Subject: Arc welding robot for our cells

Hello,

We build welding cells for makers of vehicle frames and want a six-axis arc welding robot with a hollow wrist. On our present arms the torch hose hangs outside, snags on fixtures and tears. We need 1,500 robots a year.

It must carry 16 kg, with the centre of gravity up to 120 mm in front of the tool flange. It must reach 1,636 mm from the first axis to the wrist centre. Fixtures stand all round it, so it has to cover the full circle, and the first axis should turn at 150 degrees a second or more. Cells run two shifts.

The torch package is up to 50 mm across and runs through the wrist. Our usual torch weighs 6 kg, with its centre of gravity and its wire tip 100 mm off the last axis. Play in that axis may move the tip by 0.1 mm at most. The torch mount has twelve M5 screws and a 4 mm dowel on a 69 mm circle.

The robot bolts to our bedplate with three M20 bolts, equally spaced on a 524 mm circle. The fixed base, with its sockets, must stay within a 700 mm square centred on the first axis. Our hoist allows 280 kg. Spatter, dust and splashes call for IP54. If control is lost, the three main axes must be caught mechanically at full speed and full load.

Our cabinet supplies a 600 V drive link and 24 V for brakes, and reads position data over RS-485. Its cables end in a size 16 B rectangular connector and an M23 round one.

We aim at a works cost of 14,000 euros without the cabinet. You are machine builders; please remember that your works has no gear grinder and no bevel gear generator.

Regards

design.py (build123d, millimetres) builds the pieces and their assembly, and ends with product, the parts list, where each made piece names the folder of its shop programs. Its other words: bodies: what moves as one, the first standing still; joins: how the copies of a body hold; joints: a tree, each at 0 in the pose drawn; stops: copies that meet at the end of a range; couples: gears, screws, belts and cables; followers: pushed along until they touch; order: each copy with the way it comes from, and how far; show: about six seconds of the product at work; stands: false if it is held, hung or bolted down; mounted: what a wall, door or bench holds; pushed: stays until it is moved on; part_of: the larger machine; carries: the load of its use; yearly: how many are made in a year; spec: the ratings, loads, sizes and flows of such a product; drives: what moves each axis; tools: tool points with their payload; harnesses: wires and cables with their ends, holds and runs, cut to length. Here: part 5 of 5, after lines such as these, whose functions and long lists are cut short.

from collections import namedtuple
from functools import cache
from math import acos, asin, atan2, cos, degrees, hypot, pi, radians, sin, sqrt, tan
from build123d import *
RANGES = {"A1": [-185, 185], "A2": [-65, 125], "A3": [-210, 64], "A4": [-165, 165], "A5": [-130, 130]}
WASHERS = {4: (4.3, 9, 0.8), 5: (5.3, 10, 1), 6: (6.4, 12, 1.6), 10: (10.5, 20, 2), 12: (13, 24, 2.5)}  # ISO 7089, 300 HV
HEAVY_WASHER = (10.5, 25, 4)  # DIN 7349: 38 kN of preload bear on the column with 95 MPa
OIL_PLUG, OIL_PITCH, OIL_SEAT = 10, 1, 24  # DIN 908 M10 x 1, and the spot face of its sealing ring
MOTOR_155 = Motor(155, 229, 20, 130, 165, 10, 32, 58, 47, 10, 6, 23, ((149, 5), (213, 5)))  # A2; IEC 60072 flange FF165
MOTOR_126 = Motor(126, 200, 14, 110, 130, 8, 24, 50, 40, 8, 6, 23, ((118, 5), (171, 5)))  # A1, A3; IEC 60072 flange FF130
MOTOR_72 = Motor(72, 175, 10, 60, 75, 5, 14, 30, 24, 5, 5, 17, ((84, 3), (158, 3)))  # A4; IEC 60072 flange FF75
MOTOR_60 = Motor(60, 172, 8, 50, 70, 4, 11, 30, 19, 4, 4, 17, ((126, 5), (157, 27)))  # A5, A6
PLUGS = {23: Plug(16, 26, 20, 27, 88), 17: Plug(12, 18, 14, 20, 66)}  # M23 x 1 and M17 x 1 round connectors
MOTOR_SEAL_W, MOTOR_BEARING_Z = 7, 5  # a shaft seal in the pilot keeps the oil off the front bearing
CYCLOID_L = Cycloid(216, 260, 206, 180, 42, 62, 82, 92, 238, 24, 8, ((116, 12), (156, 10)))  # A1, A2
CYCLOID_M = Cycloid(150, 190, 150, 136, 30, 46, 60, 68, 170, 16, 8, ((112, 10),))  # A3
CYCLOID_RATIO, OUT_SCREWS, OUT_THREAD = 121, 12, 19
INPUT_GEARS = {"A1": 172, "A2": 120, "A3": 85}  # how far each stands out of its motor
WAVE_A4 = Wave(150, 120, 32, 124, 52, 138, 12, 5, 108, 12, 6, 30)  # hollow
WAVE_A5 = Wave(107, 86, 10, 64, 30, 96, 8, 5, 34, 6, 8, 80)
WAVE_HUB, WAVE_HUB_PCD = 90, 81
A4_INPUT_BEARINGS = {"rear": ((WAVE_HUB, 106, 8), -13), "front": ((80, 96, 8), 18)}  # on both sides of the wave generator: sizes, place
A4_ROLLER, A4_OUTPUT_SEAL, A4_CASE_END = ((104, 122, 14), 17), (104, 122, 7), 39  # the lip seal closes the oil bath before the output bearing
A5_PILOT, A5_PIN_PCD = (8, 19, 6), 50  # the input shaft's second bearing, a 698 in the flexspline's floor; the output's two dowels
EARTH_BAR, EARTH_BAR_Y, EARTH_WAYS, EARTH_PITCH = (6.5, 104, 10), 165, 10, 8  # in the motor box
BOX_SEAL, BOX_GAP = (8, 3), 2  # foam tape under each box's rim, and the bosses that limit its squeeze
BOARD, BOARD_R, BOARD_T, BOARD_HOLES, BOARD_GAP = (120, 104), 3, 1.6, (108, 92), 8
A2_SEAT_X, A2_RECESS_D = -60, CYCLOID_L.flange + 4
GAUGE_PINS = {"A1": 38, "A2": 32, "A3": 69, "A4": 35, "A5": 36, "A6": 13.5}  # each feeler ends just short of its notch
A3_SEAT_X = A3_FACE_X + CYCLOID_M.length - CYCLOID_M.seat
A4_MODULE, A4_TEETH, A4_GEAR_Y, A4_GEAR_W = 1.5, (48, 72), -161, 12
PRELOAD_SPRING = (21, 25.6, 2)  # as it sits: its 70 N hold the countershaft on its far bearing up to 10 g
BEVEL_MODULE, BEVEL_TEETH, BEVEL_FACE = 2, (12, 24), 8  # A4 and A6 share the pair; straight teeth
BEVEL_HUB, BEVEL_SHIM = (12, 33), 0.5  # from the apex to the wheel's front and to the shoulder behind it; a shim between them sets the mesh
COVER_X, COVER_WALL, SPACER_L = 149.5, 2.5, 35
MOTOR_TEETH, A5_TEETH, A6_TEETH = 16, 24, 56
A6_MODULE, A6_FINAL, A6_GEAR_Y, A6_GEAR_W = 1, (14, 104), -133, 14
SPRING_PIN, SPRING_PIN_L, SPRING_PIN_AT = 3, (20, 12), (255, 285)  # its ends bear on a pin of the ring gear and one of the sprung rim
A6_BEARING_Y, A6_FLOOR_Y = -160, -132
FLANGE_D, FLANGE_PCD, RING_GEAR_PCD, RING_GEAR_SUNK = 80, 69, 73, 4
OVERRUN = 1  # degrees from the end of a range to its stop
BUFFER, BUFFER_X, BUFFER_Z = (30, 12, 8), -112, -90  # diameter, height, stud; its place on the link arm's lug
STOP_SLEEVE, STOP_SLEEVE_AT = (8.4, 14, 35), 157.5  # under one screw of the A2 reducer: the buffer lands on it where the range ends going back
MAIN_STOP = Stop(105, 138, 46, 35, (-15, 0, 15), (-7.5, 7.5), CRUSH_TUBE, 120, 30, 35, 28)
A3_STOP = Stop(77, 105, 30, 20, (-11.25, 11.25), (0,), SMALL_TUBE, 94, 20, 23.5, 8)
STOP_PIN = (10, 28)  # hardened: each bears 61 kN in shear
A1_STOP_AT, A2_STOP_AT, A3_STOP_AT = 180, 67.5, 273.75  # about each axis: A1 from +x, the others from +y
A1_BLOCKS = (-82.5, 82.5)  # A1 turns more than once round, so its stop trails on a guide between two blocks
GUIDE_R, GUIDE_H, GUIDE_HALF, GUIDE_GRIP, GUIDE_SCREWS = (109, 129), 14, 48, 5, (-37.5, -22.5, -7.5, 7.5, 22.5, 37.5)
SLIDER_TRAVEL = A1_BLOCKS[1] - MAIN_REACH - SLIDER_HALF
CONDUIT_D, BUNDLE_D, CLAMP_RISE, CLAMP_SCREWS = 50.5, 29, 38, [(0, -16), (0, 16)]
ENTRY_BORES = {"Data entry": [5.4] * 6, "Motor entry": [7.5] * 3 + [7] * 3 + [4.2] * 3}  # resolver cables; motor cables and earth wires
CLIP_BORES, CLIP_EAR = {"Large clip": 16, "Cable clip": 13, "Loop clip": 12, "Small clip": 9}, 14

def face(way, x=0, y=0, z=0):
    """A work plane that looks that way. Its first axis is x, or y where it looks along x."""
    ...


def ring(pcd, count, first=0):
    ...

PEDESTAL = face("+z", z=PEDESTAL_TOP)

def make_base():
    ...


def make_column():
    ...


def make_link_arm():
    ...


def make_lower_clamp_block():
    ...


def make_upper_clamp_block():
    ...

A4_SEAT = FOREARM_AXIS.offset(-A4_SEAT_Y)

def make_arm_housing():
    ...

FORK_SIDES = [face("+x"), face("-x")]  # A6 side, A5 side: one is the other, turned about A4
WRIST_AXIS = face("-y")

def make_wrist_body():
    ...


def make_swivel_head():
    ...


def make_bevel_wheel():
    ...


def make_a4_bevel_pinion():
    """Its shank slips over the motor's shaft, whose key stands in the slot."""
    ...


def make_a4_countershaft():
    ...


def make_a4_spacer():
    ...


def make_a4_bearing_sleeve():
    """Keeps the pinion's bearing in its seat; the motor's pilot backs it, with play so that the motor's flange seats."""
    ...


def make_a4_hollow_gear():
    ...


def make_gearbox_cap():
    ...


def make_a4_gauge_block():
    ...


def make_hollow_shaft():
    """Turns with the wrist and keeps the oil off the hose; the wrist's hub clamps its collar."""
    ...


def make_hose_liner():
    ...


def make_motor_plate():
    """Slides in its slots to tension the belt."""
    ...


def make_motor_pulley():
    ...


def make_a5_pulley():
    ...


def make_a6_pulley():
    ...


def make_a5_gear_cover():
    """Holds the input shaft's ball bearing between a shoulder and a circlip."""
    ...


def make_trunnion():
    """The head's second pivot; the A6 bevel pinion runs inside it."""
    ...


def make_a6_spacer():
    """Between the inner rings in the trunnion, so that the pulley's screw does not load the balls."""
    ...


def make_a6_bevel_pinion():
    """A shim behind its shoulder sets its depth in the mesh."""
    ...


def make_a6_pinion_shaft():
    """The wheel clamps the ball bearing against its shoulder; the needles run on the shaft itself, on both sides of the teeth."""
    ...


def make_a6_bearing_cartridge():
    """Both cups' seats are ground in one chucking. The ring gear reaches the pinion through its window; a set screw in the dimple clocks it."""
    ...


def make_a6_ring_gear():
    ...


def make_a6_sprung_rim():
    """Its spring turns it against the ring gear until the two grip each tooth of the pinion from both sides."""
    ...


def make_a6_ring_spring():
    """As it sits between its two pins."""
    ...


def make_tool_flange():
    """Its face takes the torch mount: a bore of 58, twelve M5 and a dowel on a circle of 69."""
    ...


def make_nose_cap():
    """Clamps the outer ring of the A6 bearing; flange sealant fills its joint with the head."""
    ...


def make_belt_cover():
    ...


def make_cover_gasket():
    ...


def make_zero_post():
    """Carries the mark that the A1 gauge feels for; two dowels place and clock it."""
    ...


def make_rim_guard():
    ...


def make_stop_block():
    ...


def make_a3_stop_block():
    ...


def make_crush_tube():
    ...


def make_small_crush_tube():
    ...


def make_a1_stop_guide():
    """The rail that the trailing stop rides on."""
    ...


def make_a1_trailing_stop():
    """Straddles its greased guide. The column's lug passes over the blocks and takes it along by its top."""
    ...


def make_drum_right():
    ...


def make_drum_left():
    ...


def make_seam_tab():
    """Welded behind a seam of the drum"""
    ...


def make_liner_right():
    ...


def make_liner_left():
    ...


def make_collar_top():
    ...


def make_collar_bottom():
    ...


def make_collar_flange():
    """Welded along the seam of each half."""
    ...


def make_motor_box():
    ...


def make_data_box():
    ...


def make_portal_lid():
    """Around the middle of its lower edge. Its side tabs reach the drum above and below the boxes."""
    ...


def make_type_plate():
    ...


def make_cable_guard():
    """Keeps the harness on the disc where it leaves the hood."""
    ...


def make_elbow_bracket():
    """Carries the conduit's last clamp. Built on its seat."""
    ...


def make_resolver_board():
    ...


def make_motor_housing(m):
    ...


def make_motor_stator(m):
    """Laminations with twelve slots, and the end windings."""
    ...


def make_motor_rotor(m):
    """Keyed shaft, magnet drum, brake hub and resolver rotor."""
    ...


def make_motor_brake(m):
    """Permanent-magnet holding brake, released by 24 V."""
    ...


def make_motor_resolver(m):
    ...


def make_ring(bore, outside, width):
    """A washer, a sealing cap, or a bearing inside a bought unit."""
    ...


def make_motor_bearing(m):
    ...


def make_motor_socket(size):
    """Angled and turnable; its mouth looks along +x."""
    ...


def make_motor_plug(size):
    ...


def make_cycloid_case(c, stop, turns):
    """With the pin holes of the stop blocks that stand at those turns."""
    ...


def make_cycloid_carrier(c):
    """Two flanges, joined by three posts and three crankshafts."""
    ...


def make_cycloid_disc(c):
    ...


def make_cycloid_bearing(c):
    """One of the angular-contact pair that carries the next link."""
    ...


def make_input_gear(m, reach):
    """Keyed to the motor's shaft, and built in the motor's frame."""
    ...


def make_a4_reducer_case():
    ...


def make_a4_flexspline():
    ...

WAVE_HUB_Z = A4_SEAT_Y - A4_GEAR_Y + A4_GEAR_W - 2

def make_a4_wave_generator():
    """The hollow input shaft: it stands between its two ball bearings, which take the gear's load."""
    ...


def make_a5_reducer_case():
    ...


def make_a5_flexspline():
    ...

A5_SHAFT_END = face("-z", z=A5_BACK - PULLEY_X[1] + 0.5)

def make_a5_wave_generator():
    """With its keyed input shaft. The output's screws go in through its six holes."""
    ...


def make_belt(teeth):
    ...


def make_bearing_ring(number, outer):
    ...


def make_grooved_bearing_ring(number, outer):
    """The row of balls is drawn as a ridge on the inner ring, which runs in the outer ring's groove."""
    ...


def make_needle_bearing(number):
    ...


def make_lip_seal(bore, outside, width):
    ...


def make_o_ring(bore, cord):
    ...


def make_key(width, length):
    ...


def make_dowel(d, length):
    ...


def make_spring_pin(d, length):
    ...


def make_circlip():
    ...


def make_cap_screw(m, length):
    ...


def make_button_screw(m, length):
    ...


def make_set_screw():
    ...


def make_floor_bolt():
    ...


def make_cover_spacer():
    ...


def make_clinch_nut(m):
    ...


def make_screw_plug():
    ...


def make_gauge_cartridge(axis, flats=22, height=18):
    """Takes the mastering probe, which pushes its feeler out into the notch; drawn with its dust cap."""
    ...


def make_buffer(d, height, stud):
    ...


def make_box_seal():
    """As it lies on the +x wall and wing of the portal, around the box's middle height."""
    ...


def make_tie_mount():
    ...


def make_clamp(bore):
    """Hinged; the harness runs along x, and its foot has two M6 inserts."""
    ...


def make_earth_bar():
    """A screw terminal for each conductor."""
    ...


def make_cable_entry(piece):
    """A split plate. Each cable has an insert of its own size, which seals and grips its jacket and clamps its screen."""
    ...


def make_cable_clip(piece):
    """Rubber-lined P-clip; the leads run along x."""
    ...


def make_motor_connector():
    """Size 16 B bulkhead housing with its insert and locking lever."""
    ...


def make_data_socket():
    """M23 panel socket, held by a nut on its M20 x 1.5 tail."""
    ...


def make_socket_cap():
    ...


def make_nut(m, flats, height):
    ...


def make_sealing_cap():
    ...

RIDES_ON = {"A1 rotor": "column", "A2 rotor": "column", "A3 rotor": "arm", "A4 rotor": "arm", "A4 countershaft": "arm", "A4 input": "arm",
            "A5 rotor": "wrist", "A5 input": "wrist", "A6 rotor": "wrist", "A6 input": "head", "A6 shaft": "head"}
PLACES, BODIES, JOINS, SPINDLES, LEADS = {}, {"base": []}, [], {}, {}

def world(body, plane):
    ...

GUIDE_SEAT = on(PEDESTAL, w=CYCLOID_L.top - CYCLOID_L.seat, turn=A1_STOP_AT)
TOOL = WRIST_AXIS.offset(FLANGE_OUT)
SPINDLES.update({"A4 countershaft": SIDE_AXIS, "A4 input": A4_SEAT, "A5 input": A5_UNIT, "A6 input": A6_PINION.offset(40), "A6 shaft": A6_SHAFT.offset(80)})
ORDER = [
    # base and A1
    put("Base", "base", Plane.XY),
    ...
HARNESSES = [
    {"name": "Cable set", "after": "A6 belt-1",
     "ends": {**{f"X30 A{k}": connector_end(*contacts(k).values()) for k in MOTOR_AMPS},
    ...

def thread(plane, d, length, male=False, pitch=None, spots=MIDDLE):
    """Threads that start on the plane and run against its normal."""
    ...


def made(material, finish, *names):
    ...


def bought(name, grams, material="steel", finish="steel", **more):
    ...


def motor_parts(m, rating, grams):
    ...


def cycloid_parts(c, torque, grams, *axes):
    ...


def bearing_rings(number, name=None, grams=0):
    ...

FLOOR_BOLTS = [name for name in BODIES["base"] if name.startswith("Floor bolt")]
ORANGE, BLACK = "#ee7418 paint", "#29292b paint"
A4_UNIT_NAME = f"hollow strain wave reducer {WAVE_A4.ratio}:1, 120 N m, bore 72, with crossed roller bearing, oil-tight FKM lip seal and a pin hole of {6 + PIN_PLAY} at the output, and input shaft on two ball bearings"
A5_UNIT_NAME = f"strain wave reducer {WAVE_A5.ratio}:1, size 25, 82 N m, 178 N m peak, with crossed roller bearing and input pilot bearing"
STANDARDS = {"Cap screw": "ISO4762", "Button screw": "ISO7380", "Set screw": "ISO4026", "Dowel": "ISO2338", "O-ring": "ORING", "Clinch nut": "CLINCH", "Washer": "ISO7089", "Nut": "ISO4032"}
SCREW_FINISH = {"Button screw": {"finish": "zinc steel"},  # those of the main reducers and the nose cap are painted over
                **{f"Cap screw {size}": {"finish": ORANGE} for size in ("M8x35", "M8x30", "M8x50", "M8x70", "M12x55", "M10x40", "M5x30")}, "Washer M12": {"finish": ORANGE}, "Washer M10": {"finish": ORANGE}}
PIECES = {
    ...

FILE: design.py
    **made("wear steel 450 HB", "steel", "Bevel wheel", "A4 bevel pinion", "A6 bevel pinion"),  # Toolox 44, sold at 45 HRC
    **made("alloy steel 42CrMo4", "steel", "Tool flange", "Trunnion", "Hollow shaft", "A4 countershaft", "A4 hollow gear", "A6 ring gear", "A6 sprung rim"),  # sold quenched and tempered
    **made("spring steel", "steel", "A6 ring spring"),
    **made("steel C45", "steel", "A4 spacer", "A6 spacer", "A6 bearing cartridge"), **made("steel C45", ORANGE, "Zero post"), **made("steel C45", "zinc steel", "A1 stop guide"),
    **made("acetal (POM)", "black plastic", "Hose liner", "Rim guard"), **made("PET", "black plastic", "Liner right", "Liner left"),
    **made("PC-ABS", "#2c2c2e plastic", "Belt cover"), **made("foam", "black rubber", "Cover gasket"),  # closed-cell EPDM, self-adhesive
    **made("steel DC01", BLACK, "Drum right", "Drum left", "Seam tab", "Collar top", "Collar bottom", "Collar flange", "Motor box", "Data box", "Portal lid"),
    **made("mild steel S235", BLACK, "Elbow bracket"),
    **made("mild steel S235", "zinc steel", "Cable guard"), **made("aluminium 5052-H32", "aluminium", "Type plate"), **made("FR4", "green plastic", "Resolver board"),
    **motor_parts(MOTOR_155, "3.3 kW, 10.5 N m", 14500), **motor_parts(MOTOR_126, "1.9 kW, 6 N m", 9000),
    **motor_parts(MOTOR_72, "0.7 kW, 1.3 N m", 2900), **motor_parts(MOTOR_60, "0.45 kW, 0.8 N m", 2000),
    **cycloid_parts(CYCLOID_L, 1225, 19000, "A1", "A2"), **cycloid_parts(CYCLOID_M, 600, 8000, "A3"),
    "A4 reducer case": bought(A4_UNIT_NAME, 2000), "A4 crossed roller": bought(A4_UNIT_NAME, 350), "A4 rear bearing": bought(A4_UNIT_NAME, 110), "A4 front bearing": bought(A4_UNIT_NAME, 100),
    "A4 output seal": bought(A4_UNIT_NAME, 30, "rubber FKM", "black rubber"),
    "A4 flexspline": bought(A4_UNIT_NAME, 1200, threads=thread(face("+z", z=WAVE_A4.length), WAVE_A4.out_screw, 10.5, spots=ring(WAVE_A4.out_pcd, WAVE_A4.out_count, 15))),
    "A4 wave generator": bought(A4_UNIT_NAME, 750, threads=thread(face("-z", z=WAVE_HUB_Z), 4, 9, spots=ring(WAVE_HUB_PCD, 6))),
    "A5 reducer case": bought(A5_UNIT_NAME, 520), "A5 crossed roller": bought(A5_UNIT_NAME, 110), "A5 pilot bearing": bought(A5_UNIT_NAME, 7),
    "A5 flexspline": bought(A5_UNIT_NAME, 210), "A5 wave generator": bought(A5_UNIT_NAME, 170, threads=thread(A5_SHAFT_END, 4, 11)),
    **bearing_rings(6000, "deep-groove ball bearing 6000, 10 x 26 x 8", 19), **bearing_rings(6004, "deep-groove ball bearing 6004, 20 x 42 x 12", 69),
    **bearing_rings(6001), **bearing_rings(6901),
    "Needle bearing HK09": bought("drawn-cup needle roller bearing HK 0908, 9 x 13 x 8", 3), "Needle bearing HK12": bought("drawn-cup needle roller bearing HK 1212, 12 x 18 x 12", 9),
    "Preload spring": bought("wave washer for a ball bearing of 26, free height 3, 70 N at 2", 1, "spring steel", "blackened steel"),  # drawn without its waves
    **bearing_rings(6813, "sealed ball bearing 6813, 65 x 85 x 10", 130), **bearing_rings(8016, "crossed roller bearing 80 x 120 x 16", 700),
    **{name: {"bought": f"{STANDARDS[kind]} {size}", **SCREW_FINISH.get(name, SCREW_FINISH.get(kind, {}))} for name in PLACES for kind, _, size in [name.rpartition(" ")] if kind in STANDARDS},
    **{name: bought("radial shaft seal DIN 3760 " + name.split()[-1], 35, "rubber FKM", "black rubber") for name in PLACES if name.startswith("Lip seal")},  # drawn without their oversize
    **{name: bought("parallel key DIN 6885 A " + name.split()[-1], 0.8 if "3x3" in name else 1.4) for name in PLACES if name.startswith("Key")},
    **{f"Motor socket M{size}": bought(f"angled motor socket M{size}", 3 * size, "zinc", BLACK, threads=thread(Plane.XY, p.stub, 5, True, 1)
                                       + thread(face("-x", p.nose, 0, p.rise), size, 8, True, 1)) for size, p in PLUGS.items()},
    **{f"Motor plug M{size}": bought(f"round plug M{size}, keyed", 4 * size, "zinc", "aluminium", threads=thread(face("-z"), size, 9, pitch=1)) for size in PLUGS},
    "A5 belt": bought("toothed belt HTD 730-5M-12", 31, "rubber CR", "black rubber"), "A6 belt": bought("toothed belt HTD 810-5M-12", 35, "rubber CR", "black rubber"),
    "Sealing cap 52": bought("gearbox sealing cap 52 x 7", 15, "rubber NBR", "black rubber"),
    "Floor bolt": bought("foundation bolt M20", 125, finish="zinc steel", hosted=True),  # drawn only down to the bedplate's face
    "Floor washer": {"bought": "ISO7089 M20"}, "Standoff": {"bought": f"STANDOFF M3x{BOARD_GAP}"},
    "Large washer M4": bought("washer 4.3 x 15 x 1", 1), "Shim ring 12": bought("shim ring 12 x 15.5 x 1", 0.6),
    "Shim ring 10": bought(f"shim ring 10 x 14 x {BEVEL_SHIM}, picked in steps of 0.02", 0.3),
    "Circlip 28": bought("circlip for bores DIN 472 28 x 1.2", 2, "spring steel", "blackened steel", flexible=True),
    "Spring pin 4x20": bought("slotted spring pin ISO 8752 4 x 20", 1.2, "spring steel", "blackened steel"),
    **{name: bought("serrated contact washer DIN 6798 A " + name.split()[-1], 0.4, finish="zinc steel") for name in PLACES if name.startswith("Serrated")},
    "Cover spacer": bought(f"hexagon spacer M5 x {SPACER_L}, male and female", 14, threads=thread(Plane.XY, 5, 16, True) + thread(face("+z", z=SPACER_L), 5, 11)),
    "Screw plug": bought("screw plug DIN 908 M10 x 1 with sealing ring", 8, finish="blackened steel", threads=thread(Plane.XY, OIL_PLUG, 8, True, OIL_PITCH)),
    **{axis + " gauge": bought(f"mastering gauge cartridge M8 with cap, feeler {pin}", 50 if axis in INPUT_GEARS else 20, threads=thread(Plane.XY, 8, 10, True)) for axis, pin in GAUGE_PINS.items()},
    "Buffer": bought("polyurethane stop buffer {} x {} with M{} stud".format(*BUFFER), 25, "TPU", "black rubber", threads=thread(Plane.XY, BUFFER[2], 2 * BUFFER[2] - 6, True)),
    **{f"Spring pin {SPRING_PIN}x{length}": bought(f"slotted spring pin ISO 8752 {SPRING_PIN} x {length}", round(0.035 * length, 1), "spring steel", "blackened steel") for length in SPRING_PIN_L},
    "Stop sleeve": bought("hardened spacer sleeve {} x {} x {}".format(*STOP_SLEEVE), 27, finish=ORANGE),
    "Stop pin": bought("hardened dowel pin ISO 8734 {} x {}".format(*STOP_PIN), 17), "Heavy washer M10": bought("heavy washer DIN 7349 10.5, 300 HV", 13),
    "Box seal": bought(f"self-adhesive closed-cell EPDM foam tape {BOX_SEAL[0]} x {BOX_SEAL[1]}", 3, "foam", "black rubber"),
    "Tie mount": bought("cable tie mount 30 x 14, for the torch package", 2, "PA6", "black plastic"),
    **{name: bought(f"hinged clamp {bore}", grams, "PA6", "black plastic", threads=thread(face("-z"), 6, 12, spots=CLAMP_SCREWS))
       for name, bore, grams in (("Conduit clamp", CONDUIT_D, 60), ("Bundle clamp", BUNDLE_D, 50))},
    **{name: bought(f"split EMC cable entry plate IP54, with gasket and {len(bores)} single-cable inserts, each with seal and screen clamp", 210, "aluminium", "aluminium")
       for name, bores in ENTRY_BORES.items()},
    "Earth bar": bought(f"earth terminal bar, {EARTH_WAYS} screw terminals for 0.5 to 6 mm2", 50, "brass", "brass"),
    **{name: bought(f"rubber-lined P-clip {bore}", 7, finish="zinc steel") for name, bore in CLIP_BORES.items()},
    "Motor connector": bought("heavy-duty connector, EMC bulkhead size 16 B IP65, earthed frame, three 6-pole modules 830 V 16 A, 12-pole module 250 V 10 A", 330, "aluminium", "aluminium"),
    "Data socket": bought("panel socket M23, 12 poles", 70, "zinc", "aluminium", threads=thread(Plane.XY, 20, 10, True, 1.5) + thread(face("+z", z=28), 23, 12, True, 1)),
    "Socket cap": bought("screw cap for socket M23", 20, "zinc", "aluminium", threads=thread(face("-z"), 23, 11, pitch=1)),
    "Socket nut": bought("lock nut M20 x 1.5", 6, "brass", threads=thread(face("-z"), 20, 4, pitch=1.5)),
}


def hinge(name, carrier, body, plane, travel=None):
    return {"name": name, "type": "hinge", "on": carrier, "moves": body, "at": list(plane.origin), "axis": list(plane.z_dir), **({"range": travel} if travel else {})}


def end_stop(axis, way, *between):
    return {"joint": axis, "at": RANGES[axis][way > 0] + way * OVERRUN, "between": list(between)}


def couple(follows, drive, follower, driver, **how):
    return {"follows": follows, "drive": drive, "between": [follower, driver], **how}


def drive(axis, m, copy, rated, peak, speed, **more):
    return {"joint": axis, "by": [f"Motor {m.side} stator-{copy}", f"Motor {m.side} rotor-{copy}"], "rated": rated, "peak": peak, "speed": speed, "brake": True, **more}


def copies(piece, part):
    return [place * part for place in PLACES[piece]]


if __name__ == "__main__":
    assembly = Compound(children=[
        PLACES["Base"][0] * make_base(),  # Base-1
        *copies("Screw plug", make_screw_plug()),  # Screw plug
        *copies("Bundle clamp", make_clamp(BUNDLE_D)),  # Bundle clamp
        *copies("Floor bolt", make_floor_bolt()),  # Floor bolt
        PLACES["Zero post"][0] * make_zero_post(),  # Zero post-1
        *copies("Reducer 260 case", make_cycloid_case(CYCLOID_L, MAIN_STOP, [A1_STOP_AT + turn for turn in A1_BLOCKS])),  # Reducer 260 case
        *copies("Reducer 260 bearing", make_cycloid_bearing(CYCLOID_L)),  # Reducer 260 bearing
        *copies("Reducer 260 carrier", make_cycloid_carrier(CYCLOID_L)),  # Reducer 260 carrier
        *copies("Reducer 260 disc", make_cycloid_disc(CYCLOID_L)),  # Reducer 260 disc
        PLACES["A1 stop guide"][0] * make_a1_stop_guide(),  # A1 stop guide-1
        *copies("Stop block", make_stop_block()),  # Stop block
        *copies("Stop pin", make_dowel(*STOP_PIN)),  # Stop pin
        *copies("Crush tube", make_crush_tube()),  # Crush tube
        PLACES["A1 trailing stop"][0] * make_a1_trailing_stop(),  # A1 trailing stop-1
        PLACES["Column"][0] * make_column(),  # Column-1
        *copies("Motor 126 housing", make_motor_housing(MOTOR_126)),  # Motor 126 housing
        *copies("Motor 126 stator", make_motor_stator(MOTOR_126)),  # Motor 126 stator
        *copies("Motor 126 brake", make_motor_brake(MOTOR_126)),  # Motor 126 brake
        *copies("Motor 126 resolver", make_motor_resolver(MOTOR_126)),  # Motor 126 resolver
        *copies("Motor 126 bearing", make_motor_bearing(MOTOR_126)),  # Motor 126 bearing
        *copies("Motor 126 seal", make_lip_seal(MOTOR_126.shaft, MOTOR_126.seal, MOTOR_SEAL_W)),  # Motor 126 seal
        *copies("Motor 126 rotor", make_motor_rotor(MOTOR_126)),  # Motor 126 rotor
        PLACES["A1 input gear"][0] * make_input_gear(MOTOR_126, INPUT_GEARS["A1"]),  # A1 input gear-1
        *copies("Motor socket M23", make_motor_socket(23)),  # Motor socket M23
        *copies("Motor plug M23", make_motor_plug(23)),  # Motor plug M23
        *copies("Conduit clamp", make_clamp(CONDUIT_D)),  # Conduit clamp
        PLACES["Large clip"][0] * make_cable_clip("Large clip"),  # Large clip-1
        PLACES["Cable clip"][0] * make_cable_clip("Cable clip"),  # Cable clip-1
        *copies("Loop clip", make_cable_clip("Loop clip")),  # Loop clip
        *copies("Small clip", make_cable_clip("Small clip")),  # Small clip
        PLACES["Cable guard"][0] * make_cable_guard(),  # Cable guard-1
        PLACES["Rim guard"][0] * make_rim_guard(),  # Rim guard-1
        PLACES["A1 gauge"][0] * make_gauge_cartridge("A1"),  # A1 gauge-1
        PLACES["A2 gauge"][0] * make_gauge_cartridge("A2"),  # A2 gauge-1
        PLACES["Motor 155 housing"][0] * make_motor_housing(MOTOR_155),  # Motor 155 housing-1
        PLACES["Motor 155 stator"][0] * make_motor_stator(MOTOR_155),  # Motor 155 stator-1
        PLACES["Motor 155 brake"][0] * make_motor_brake(MOTOR_155),  # Motor 155 brake-1
        PLACES["Motor 155 resolver"][0] * make_motor_resolver(MOTOR_155),  # Motor 155 resolver-1
        *copies("Motor 155 bearing", make_motor_bearing(MOTOR_155)),  # Motor 155 bearing
        PLACES["Motor 155 seal"][0] * make_lip_seal(MOTOR_155.shaft, MOTOR_155.seal, MOTOR_SEAL_W),  # Motor 155 seal-1
        PLACES["Motor 155 rotor"][0] * make_motor_rotor(MOTOR_155),  # Motor 155 rotor-1
        PLACES["A2 input gear"][0] * make_input_gear(MOTOR_155, INPUT_GEARS["A2"]),  # A2 input gear-1
        PLACES["Link arm"][0] * make_link_arm(),  # Link arm-1
        PLACES["Lower clamp block"][0] * make_lower_clamp_block(),  # Lower clamp block-1
        PLACES["Upper clamp block"][0] * make_upper_clamp_block(),  # Upper clamp block-1
        PLACES["Buffer"][0] * make_buffer(*BUFFER),  # Buffer-1
        PLACES["Stop sleeve"][0] * make_ring(*STOP_SLEEVE),  # Stop sleeve-1
        PLACES["Arm housing"][0] * make_arm_housing(),  # Arm housing-1
        PLACES["Reducer 190 case"][0] * make_cycloid_case(CYCLOID_M, A3_STOP, [-A3_STOP_AT]),  # Reducer 190 case-1
        *copies("Reducer 190 bearing", make_cycloid_bearing(CYCLOID_M)),  # Reducer 190 bearing
        PLACES["Reducer 190 carrier"][0] * make_cycloid_carrier(CYCLOID_M),  # Reducer 190 carrier-1
        *copies("Reducer 190 disc", make_cycloid_disc(CYCLOID_M)),  # Reducer 190 disc
        PLACES["A3 stop block"][0] * make_a3_stop_block(),  # A3 stop block-1
        *copies("Small crush tube", make_small_crush_tube()),  # Small crush tube
        PLACES["A4 countershaft"][0] * make_a4_countershaft(),  # A4 countershaft-1
        *copies("Bevel wheel", make_bevel_wheel()),  # Bevel wheel
        PLACES["A4 spacer"][0] * make_a4_spacer(),  # A4 spacer-1
        PLACES["Gearbox cap"][0] * make_gearbox_cap(),  # Gearbox cap-1
        PLACES["Preload spring"][0] * make_ring(*PRELOAD_SPRING),  # Preload spring-1
        PLACES["A4 bevel pinion"][0] * make_a4_bevel_pinion(),  # A4 bevel pinion-1
        PLACES["A4 bearing sleeve"][0] * make_a4_bearing_sleeve(),  # A4 bearing sleeve-1
        PLACES["Motor 72 housing"][0] * make_motor_housing(MOTOR_72),  # Motor 72 housing-1
        PLACES["Motor 72 stator"][0] * make_motor_stator(MOTOR_72),  # Motor 72 stator-1
        PLACES["Motor 72 brake"][0] * make_motor_brake(MOTOR_72),  # Motor 72 brake-1
        PLACES["Motor 72 resolver"][0] * make_motor_resolver(MOTOR_72),  # Motor 72 resolver-1
        *copies("Motor 72 bearing", make_motor_bearing(MOTOR_72)),  # Motor 72 bearing
        PLACES["Motor 72 seal"][0] * make_lip_seal(MOTOR_72.shaft, MOTOR_72.seal, MOTOR_SEAL_W),  # Motor 72 seal-1
        PLACES["Motor 72 rotor"][0] * make_motor_rotor(MOTOR_72),  # Motor 72 rotor-1
        *copies("Motor socket M17", make_motor_socket(17)),  # Motor socket M17
        *copies("Motor plug M17", make_motor_plug(17)),  # Motor plug M17
        PLACES["A3 input gear"][0] * make_input_gear(MOTOR_126, INPUT_GEARS["A3"]),  # A3 input gear-1
        PLACES["A4 reducer case"][0] * make_a4_reducer_case(),  # A4 reducer case-1
        PLACES["A4 crossed roller"][0] * make_ring(*A4_ROLLER[0]),  # A4 crossed roller-1
        PLACES["A4 output seal"][0] * make_lip_seal(*A4_OUTPUT_SEAL),  # A4 output seal-1
        PLACES["A4 rear bearing"][0] * make_ring(*A4_INPUT_BEARINGS["rear"][0]),  # A4 rear bearing-1
        PLACES["A4 front bearing"][0] * make_ring(*A4_INPUT_BEARINGS["front"][0]),  # A4 front bearing-1
        PLACES["A4 flexspline"][0] * make_a4_flexspline(),  # A4 flexspline-1
        PLACES["A4 wave generator"][0] * make_a4_wave_generator(),  # A4 wave generator-1
        PLACES["A4 hollow gear"][0] * make_a4_hollow_gear(),  # A4 hollow gear-1
        PLACES["A3 gauge"][0] * make_gauge_cartridge("A3"),  # A3 gauge-1
        PLACES["A4 gauge block"][0] * make_a4_gauge_block(),  # A4 gauge block-1
        PLACES["Collar bottom"][0] * make_collar_bottom(),  # Collar bottom-1
        *copies("Collar flange", make_collar_flange()),  # Collar flange
        PLACES["Tie mount"][0] * make_tie_mount(),  # Tie mount-1
        PLACES["Elbow bracket"][0] * make_elbow_bracket(),  # Elbow bracket-1
        PLACES["Hollow shaft"][0] * make_hollow_shaft(),  # Hollow shaft-1
        PLACES["Hose liner"][0] * make_hose_liner(),  # Hose liner-1
        PLACES["Wrist body"][0] * make_wrist_body(),  # Wrist body-1
        PLACES["A4 gauge"][0] * make_gauge_cartridge("A4", 13, 12),  # A4 gauge-1
        PLACES["Swivel head"][0] * make_swivel_head(),  # Swivel head-1
        PLACES["A6 bearing cartridge"][0] * make_a6_bearing_cartridge(),  # A6 bearing cartridge-1

        PLACES["Needle bearing HK09"][0] * make_needle_bearing("HK09"),  # Needle bearing HK09-1
        PLACES["Needle bearing HK12"][0] * make_needle_bearing("HK12"),  # Needle bearing HK12-1
        PLACES["A6 pinion shaft"][0] * make_a6_pinion_shaft(),  # A6 pinion shaft-1
        PLACES["Sealing cap 52"][0] * make_sealing_cap(),  # Sealing cap 52-1
        PLACES["Tool flange"][0] * make_tool_flange(),  # Tool flange-1
        PLACES["A6 ring gear"][0] * make_a6_ring_gear(),  # A6 ring gear-1
        PLACES["A6 sprung rim"][0] * make_a6_sprung_rim(),  # A6 sprung rim-1
        PLACES["A6 ring spring"][0] * make_a6_ring_spring(),  # A6 ring spring-1
        PLACES["Spring pin 3x20"][0] * make_spring_pin(SPRING_PIN, SPRING_PIN_L[0]),  # Spring pin 3x20-1
        PLACES["Spring pin 3x12"][0] * make_spring_pin(SPRING_PIN, SPRING_PIN_L[1]),  # Spring pin 3x12-1
        PLACES["Nose cap"][0] * make_nose_cap(),  # Nose cap-1
        PLACES["A6 gauge"][0] * make_gauge_cartridge("A6", 13, 12),  # A6 gauge-1
        PLACES["A5 reducer case"][0] * make_a5_reducer_case(),  # A5 reducer case-1
        PLACES["A5 crossed roller"][0] * make_ring(WAVE_A5.output, 80, 8),  # A5 crossed roller-1
        PLACES["A5 flexspline"][0] * make_a5_flexspline(),  # A5 flexspline-1
        PLACES["A5 pilot bearing"][0] * make_ring(*A5_PILOT),  # A5 pilot bearing-1
        PLACES["A5 wave generator"][0] * make_a5_wave_generator(),  # A5 wave generator-1
        PLACES["A5 gear cover"][0] * make_a5_gear_cover(),  # A5 gear cover-1
        PLACES["Trunnion"][0] * make_trunnion(),  # Trunnion-1
        PLACES["A6 bevel pinion"][0] * make_a6_bevel_pinion(),  # A6 bevel pinion-1
        PLACES["A6 spacer"][0] * make_a6_spacer(),  # A6 spacer-1
        PLACES["A5 gauge"][0] * make_gauge_cartridge("A5", 13, 12),  # A5 gauge-1
        *copies("Motor plate", make_motor_plate()),  # Motor plate
        *copies("Cover spacer", make_cover_spacer()),  # Cover spacer
        *copies("Motor 60 housing", make_motor_housing(MOTOR_60)),  # Motor 60 housing
        *copies("Motor 60 stator", make_motor_stator(MOTOR_60)),  # Motor 60 stator
        *copies("Motor 60 brake", make_motor_brake(MOTOR_60)),  # Motor 60 brake
        *copies("Motor 60 resolver", make_motor_resolver(MOTOR_60)),  # Motor 60 resolver
        *copies("Motor 60 bearing", make_motor_bearing(MOTOR_60)),  # Motor 60 bearing
        *copies("Motor 60 seal", make_lip_seal(MOTOR_60.shaft, MOTOR_60.seal, MOTOR_SEAL_W)),  # Motor 60 seal
        *copies("Motor 60 rotor", make_motor_rotor(MOTOR_60)),  # Motor 60 rotor
        *copies("Motor pulley", make_motor_pulley()),  # Motor pulley
        PLACES["A5 pulley"][0] * make_a5_pulley(),  # A5 pulley-1
        PLACES["A5 belt"][0] * make_belt(A5_TEETH),  # A5 belt-1
        PLACES["A6 pulley"][0] * make_a6_pulley(),  # A6 pulley-1
        PLACES["A6 belt"][0] * make_belt(A6_TEETH),  # A6 belt-1
        PLACES["Drum right"][0] * make_drum_right(),  # Drum right-1
        *copies("Seam tab", make_seam_tab()),  # Seam tab
        PLACES["Drum left"][0] * make_drum_left(),  # Drum left-1
        PLACES["Liner right"][0] * make_liner_right(),  # Liner right-1
        PLACES["Liner left"][0] * make_liner_left(),  # Liner left-1
        *copies("Box seal", make_box_seal()),  # Box seal
        PLACES["Motor box"][0] * make_motor_box(),  # Motor box-1
        *copies("Clinch nut M5", make_clinch_nut(5)),  # Clinch nut M5
        *copies("Clinch nut M4", make_clinch_nut(4)),  # Clinch nut M4
        PLACES["Motor connector"][0] * make_motor_connector(),  # Motor connector-1
        PLACES["Data box"][0] * make_data_box(),  # Data box-1
        *copies("Standoff", make_ring(3, 4.2, BOARD_GAP)),  # Standoff
        PLACES["Resolver board"][0] * make_resolver_board(),  # Resolver board-1
        *copies("Data socket", make_data_socket()),  # Data socket
        *copies("Socket nut", make_nut(20, 24, 4)),  # Socket nut
        *copies("Socket cap", make_socket_cap()),  # Socket cap
        PLACES["Data entry"][0] * make_cable_entry("Data entry"),  # Data entry-1
        PLACES["Motor entry"][0] * make_cable_entry("Motor entry"),  # Motor entry-1
        PLACES["Earth bar"][0] * make_earth_bar(),  # Earth bar-1
        PLACES["Portal lid"][0] * make_portal_lid(),  # Portal lid-1
        PLACES["Type plate"][0] * make_type_plate(),  # Type plate-1
        PLACES["Collar top"][0] * make_collar_top(),  # Collar top-1
        *copies("Nut M4", make_nut(4, 7, 3.2)),  # Nut M4
        *copies("Cover gasket", make_cover_gasket()),  # Cover gasket
        *copies("Belt cover", make_belt_cover()),  # Belt cover
        *copies("Bearing 6000 inner ring", make_grooved_bearing_ring(6000, False)),  # Bearing 6000 inner ring
        *copies("Bearing 6000 outer ring", make_grooved_bearing_ring(6000, True)),  # Bearing 6000 outer ring
        *copies("Bearing 6001 inner ring", make_bearing_ring(6001, False)),  # Bearing 6001 inner ring
        *copies("Bearing 6001 outer ring", make_bearing_ring(6001, True)),  # Bearing 6001 outer ring
        PLACES["Bearing 6004 inner ring"][0] * make_grooved_bearing_ring(6004, False),  # Bearing 6004 inner ring-1
        PLACES["Bearing 6004 outer ring"][0] * make_grooved_bearing_ring(6004, True),  # Bearing 6004 outer ring-1
        PLACES["Bearing 6813 inner ring"][0] * make_grooved_bearing_ring(6813, False),  # Bearing 6813 inner ring-1
        PLACES["Bearing 6813 outer ring"][0] * make_grooved_bearing_ring(6813, True),  # Bearing 6813 outer ring-1
        *copies("Bearing 6901 inner ring", make_bearing_ring(6901, False)),  # Bearing 6901 inner ring
        *copies("Bearing 6901 outer ring", make_bearing_ring(6901, True)),  # Bearing 6901 outer ring
        PLACES["Bearing 8016 inner ring"][0] * make_bearing_ring(8016, False),  # Bearing 8016 inner ring-1
        PLACES["Bearing 8016 outer ring"][0] * make_bearing_ring(8016, True),  # Bearing 8016 outer ring-1
        *copies("Button screw M4x12", make_button_screw(4, 12)),  # Button screw M4x12
        *copies("Button screw M4x8", make_button_screw(4, 8)),  # Button screw M4x8
        *copies("Button screw M5x10", make_button_screw(5, 10)),  # Button screw M5x10
        *copies("Button screw M5x12", make_button_screw(5, 12)),  # Button screw M5x12
        *copies("Button screw M5x6", make_button_screw(5, 6)),  # Button screw M5x6
        *copies("Cap screw M10x35", make_cap_screw(10, 35)),  # Cap screw M10x35
        *copies("Cap screw M10x40", make_cap_screw(10, 40)),  # Cap screw M10x40
        *copies("Cap screw M10x80", make_cap_screw(10, 80)),  # Cap screw M10x80
        *copies("Cap screw M12x55", make_cap_screw(12, 55)),  # Cap screw M12x55
        *copies("Cap screw M3x16", make_cap_screw(3, 16)),  # Cap screw M3x16
        *copies("Cap screw M3x30", make_cap_screw(3, 30)),  # Cap screw M3x30
        *copies("Cap screw M3x6", make_cap_screw(3, 6)),  # Cap screw M3x6
        *copies("Cap screw M4x10", make_cap_screw(4, 10)),  # Cap screw M4x10
        *copies("Cap screw M4x16", make_cap_screw(4, 16)),  # Cap screw M4x16
        *copies("Cap screw M4x35", make_cap_screw(4, 35)),  # Cap screw M4x35
        *copies("Cap screw M5x10", make_cap_screw(5, 10)),  # Cap screw M5x10
        *copies("Cap screw M5x12", make_cap_screw(5, 12)),  # Cap screw M5x12
        *copies("Cap screw M5x16", make_cap_screw(5, 16)),  # Cap screw M5x16
        *copies("Cap screw M5x18", make_cap_screw(5, 18)),  # Cap screw M5x18
        *copies("Cap screw M5x20", make_cap_screw(5, 20)),  # Cap screw M5x20
        *copies("Cap screw M5x22", make_cap_screw(5, 22)),  # Cap screw M5x22
        *copies("Cap screw M5x30", make_cap_screw(5, 30)),  # Cap screw M5x30
        *copies("Cap screw M5x40", make_cap_screw(5, 40)),  # Cap screw M5x40
        *copies("Cap screw M6x12", make_cap_screw(6, 12)),  # Cap screw M6x12
        *copies("Cap screw M6x16", make_cap_screw(6, 16)),  # Cap screw M6x16
        *copies("Cap screw M6x20", make_cap_screw(6, 20)),  # Cap screw M6x20
        *copies("Cap screw M6x25", make_cap_screw(6, 25)),  # Cap screw M6x25
        *copies("Cap screw M6x50", make_cap_screw(6, 50)),  # Cap screw M6x50
        PLACES["Cap screw M8x20"][0] * make_cap_screw(8, 20),  # Cap screw M8x20-1
        *copies("Cap screw M8x25", make_cap_screw(8, 25)),  # Cap screw M8x25
        *copies("Cap screw M8x30", make_cap_screw(8, 30)),  # Cap screw M8x30
        *copies("Cap screw M8x35", make_cap_screw(8, 35)),  # Cap screw M8x35
        *copies("Cap screw M8x40", make_cap_screw(8, 40)),  # Cap screw M8x40
        *copies("Cap screw M8x50", make_cap_screw(8, 50)),  # Cap screw M8x50
        *copies("Cap screw M8x70", make_cap_screw(8, 70)),  # Cap screw M8x70
        PLACES["Circlip 28"][0] * make_circlip(),  # Circlip 28-1
        *copies("Dowel 4x12", make_dowel(4, 12)),  # Dowel 4x12
        *copies("Dowel 6x16", make_dowel(6, 16)),  # Dowel 6x16
        *copies("Dowel 8x18", make_dowel(8, 18)),  # Dowel 8x18
        *copies("Floor washer", make_ring(21, 37, 3)),  # Floor washer
        *copies("Heavy washer M10", make_ring(*HEAVY_WASHER)),  # Heavy washer M10
        *copies("Key 3x3x10", make_key(3, 10)),  # Key 3x3x10
        *copies("Key 3x3x18", make_key(3, 18)),  # Key 3x3x18
        *copies("Key 4x4x12", make_key(4, 12)),  # Key 4x4x12
        *copies("Large washer M4", make_ring(4.3, 15, 1)),  # Large washer M4
        PLACES["Lip seal 65x80x8"][0] * make_lip_seal(65, 80, 8),  # Lip seal 65x80x8-1
        PLACES["Lip seal 70x85x8"][0] * make_lip_seal(70, 85, 8),  # Lip seal 70x85x8-1
        PLACES["Lip seal 80x100x10"][0] * make_lip_seal(80, 100, 10),  # Lip seal 80x100x10-1
        *copies("O-ring 110x1.5", make_o_ring(110, 1.5)),  # O-ring 110x1.5
        PLACES["O-ring 125x2"][0] * make_o_ring(125, 2),  # O-ring 125x2-1
        PLACES["O-ring 130x1.5"][0] * make_o_ring(130, 1.5),  # O-ring 130x1.5-1
        PLACES["O-ring 145x3"][0] * make_o_ring(145, 3),  # O-ring 145x3-1
        *copies("O-ring 211x3", make_o_ring(211, 3)),  # O-ring 211x3
        *copies("O-ring 57x2.5", make_o_ring(57, 2.5)),  # O-ring 57x2.5
        PLACES["O-ring 60x1.5"][0] * make_o_ring(60, 1.5),  # O-ring 60x1.5-1
        PLACES["O-ring 77x2"][0] * make_o_ring(77, 2),  # O-ring 77x2-1
        PLACES["O-ring 79x2"][0] * make_o_ring(79, 2),  # O-ring 79x2-1
        *copies("Serrated washer M4", make_ring(*WASHERS[4])),  # Serrated washer M4
        *copies("Serrated washer M5", make_ring(*WASHERS[5])),  # Serrated washer M5
        PLACES["Serrated washer M6"][0] * make_ring(*WASHERS[6]),  # Serrated washer M6-1
        *copies("Set screw M4x8", make_set_screw()),  # Set screw M4x8
        *copies("Shim ring 10", make_ring(10.1, 14, BEVEL_SHIM)),  # Shim ring 10
        *copies("Shim ring 12", make_ring(12.1, 15.5, 1)),  # Shim ring 12
        *copies("Spring pin 4x20", make_spring_pin(4, 20)),  # Spring pin 4x20
        *copies("Washer M10", make_ring(*WASHERS[10])),  # Washer M10
        *copies("Washer M12", make_ring(*WASHERS[12])),  # Washer M12
        *copies("Washer M4", make_ring(*WASHERS[4])),  # Washer M4
        *copies("Washer M5", make_ring(*WASHERS[5])),  # Washer M5
        *copies("Washer M6", make_ring(*WASHERS[6])),  # Washer M6
    ])

product = {
    "name": "Six-axis arc welding robot with a hollow wrist, 16 kg",
    "yearly": 1500,
    "pieces": PIECES, "bodies": BODIES, "joins": JOINS, "order": ORDER, "harnesses": HARNESSES,
    "joints": [
        hinge("A1", "base", "column", PEDESTAL, RANGES["A1"]),
        hinge("A2", "column", "link", world("link", face("+x", A2_SEAT_X)), RANGES["A2"]),
        hinge("A3", "link", "arm", world("arm", face("+x", A3_SEAT_X)), RANGES["A3"]),
        hinge("A4", "arm", "wrist", world("arm", A4_SEAT.offset(30)), RANGES["A4"]),
        hinge("A5", "wrist", "head", world("wrist", FORK_SIDES[0]), RANGES["A5"]),
        hinge("A6", "head", "flange", world("head", WRIST_AXIS.offset(8 - A6_BEARING_Y))),
        hinge("trailing stop", "base", "trailing stop", GUIDE_SEAT.offset(GUIDE_H / 2), [-SLIDER_TRAVEL, SLIDER_TRAVEL]),
        *[hinge(body, carrier, body, world(body, SPINDLES[body])) for body, carrier in RIDES_ON.items()]],
    "followers": [{"joint": "trailing stop", "between": ["A1 trailing stop-1", "Column-1"], "pushed": True}],
    "stops": [*[{"joint": "trailing stop", "at": way * SLIDER_TRAVEL, "between": ["A1 trailing stop-1", f"Crush tube-{k}"]} for k, way in ((1, -1), (2, 1))],
              end_stop("A2", 1, "Crush tube-3", "Link arm-1"), end_stop("A2", -1, "Crush tube-4", "Link arm-1"),
              {"joint": "A2", "at": RANGES["A2"][0], "between": ["Buffer-1", "Stop sleeve-1"]},
              end_stop("A3", -1, "Small crush tube-1", "Link arm-1"), end_stop("A3", 1, "Small crush tube-2", "Link arm-1")],  # the controller alone ends the ranges of the wrist
    "couples": [
        couple("A1 rotor", "A1", "A1 input gear-1", "Reducer 260 carrier-1", ratio=CYCLOID_RATIO - 1, unit=True),  # this motor rides on the carrier
        couple("A2 rotor", "A2", "A2 input gear-1", "Reducer 260 carrier-2", ratio=CYCLOID_RATIO, unit=True),
        couple("A3 rotor", "A3", "A3 input gear-1", "Reducer 190 carrier-1", ratio=-CYCLOID_RATIO, unit=True),
        couple("A4 input", "A4", "A4 wave generator-1", "A4 flexspline-1", ratio=-WAVE_A4.ratio, unit=True),
        couple("A4 countershaft", "A4 input", "A4 countershaft-1", "A4 hollow gear-1", ratio=-A4_TEETH[1] / A4_TEETH[0]),
        couple("A4 rotor", "A4 countershaft", "A4 bevel pinion-1", "Bevel wheel-1", ratio=-BEVEL_TEETH[1] / BEVEL_TEETH[0]),
        couple("A5 input", "A5", "A5 wave generator-1", "A5 flexspline-1", ratio=-WAVE_A5.ratio, unit=True),
        couple("A5 rotor", "A5 input", "Motor pulley-1", "A5 pulley-1", belt="A5 belt-1"),
        couple("A6 shaft", "A6", "A6 pinion shaft-1", "A6 ring gear-1", ratio=-A6_FINAL[1] / A6_FINAL[0]),
        couple("A6 input", "A6 shaft", "A6 bevel pinion-1", "Bevel wheel-2", ratio=-BEVEL_TEETH[1] / BEVEL_TEETH[0]),
        couple("A6 rotor", "A6 input", "Motor pulley-2", "A6 pulley-1", belt="A6 belt-1")],  # swinging A5 turns this pulley too, which the controller cancels
    "drives": [  # motor torque x ratio x efficiency, and no more than the reducer's rating
        drive("A1", MOTOR_126, 1, 610, 1800, 200), drive("A2", MOTOR_155, 1, 1080, 3000, 200), drive("A3", MOTOR_126, 2, 600, 1500, 195),
        drive("A4", MOTOR_72, 1, 85, 240, 370), drive("A5", MOTOR_60, 1, 67, 178, 310), drive("A6", MOTOR_60, 2, 36, 90, 610, **{"with": "A5"})],
    "tools": [{"on": "Tool flange-1", "at": list(world("flange", TOOL).origin), "payload_kg": 16}],
    "stands": False, "mounted": ["Base-1", *FLOOR_BOLTS], "part_of": "arc welding cell, bolted to its bedplate",
    "carries": [{"on": ["Tool flange-1"], "newtons": 160}],
    "spec": {"grams": 245000, "ip": 54, "mates": [["Tool flange-1", f"PCD {FLANGE_PCD}"]]},
    "show": [
        {"move": {"A1": -35, "A2": 30, "A3": -12, "A4": 40, "A5": 55, "A6": -90}, "seconds": 1.4},
        {"move": {"A1": 0, "A2": 14, "A3": 10, "A4": 0, "A5": 66, "A6": 0}, "seconds": 1.2, "steady": True},
        {"move": {"A1": 35, "A2": 30, "A3": -12, "A4": -40, "A5": 55, "A6": 90}, "seconds": 1.2, "steady": True},
        {"move": {"A1": 70, "A2": -15, "A3": -25, "A4": 90, "A5": -70, "A6": 270}, "seconds": 1.4},
        {"move": {"A1": 0, "A2": 0, "A3": 0, "A4": 0, "A5": 0, "A6": 0}, "seconds": 1.3}],
}
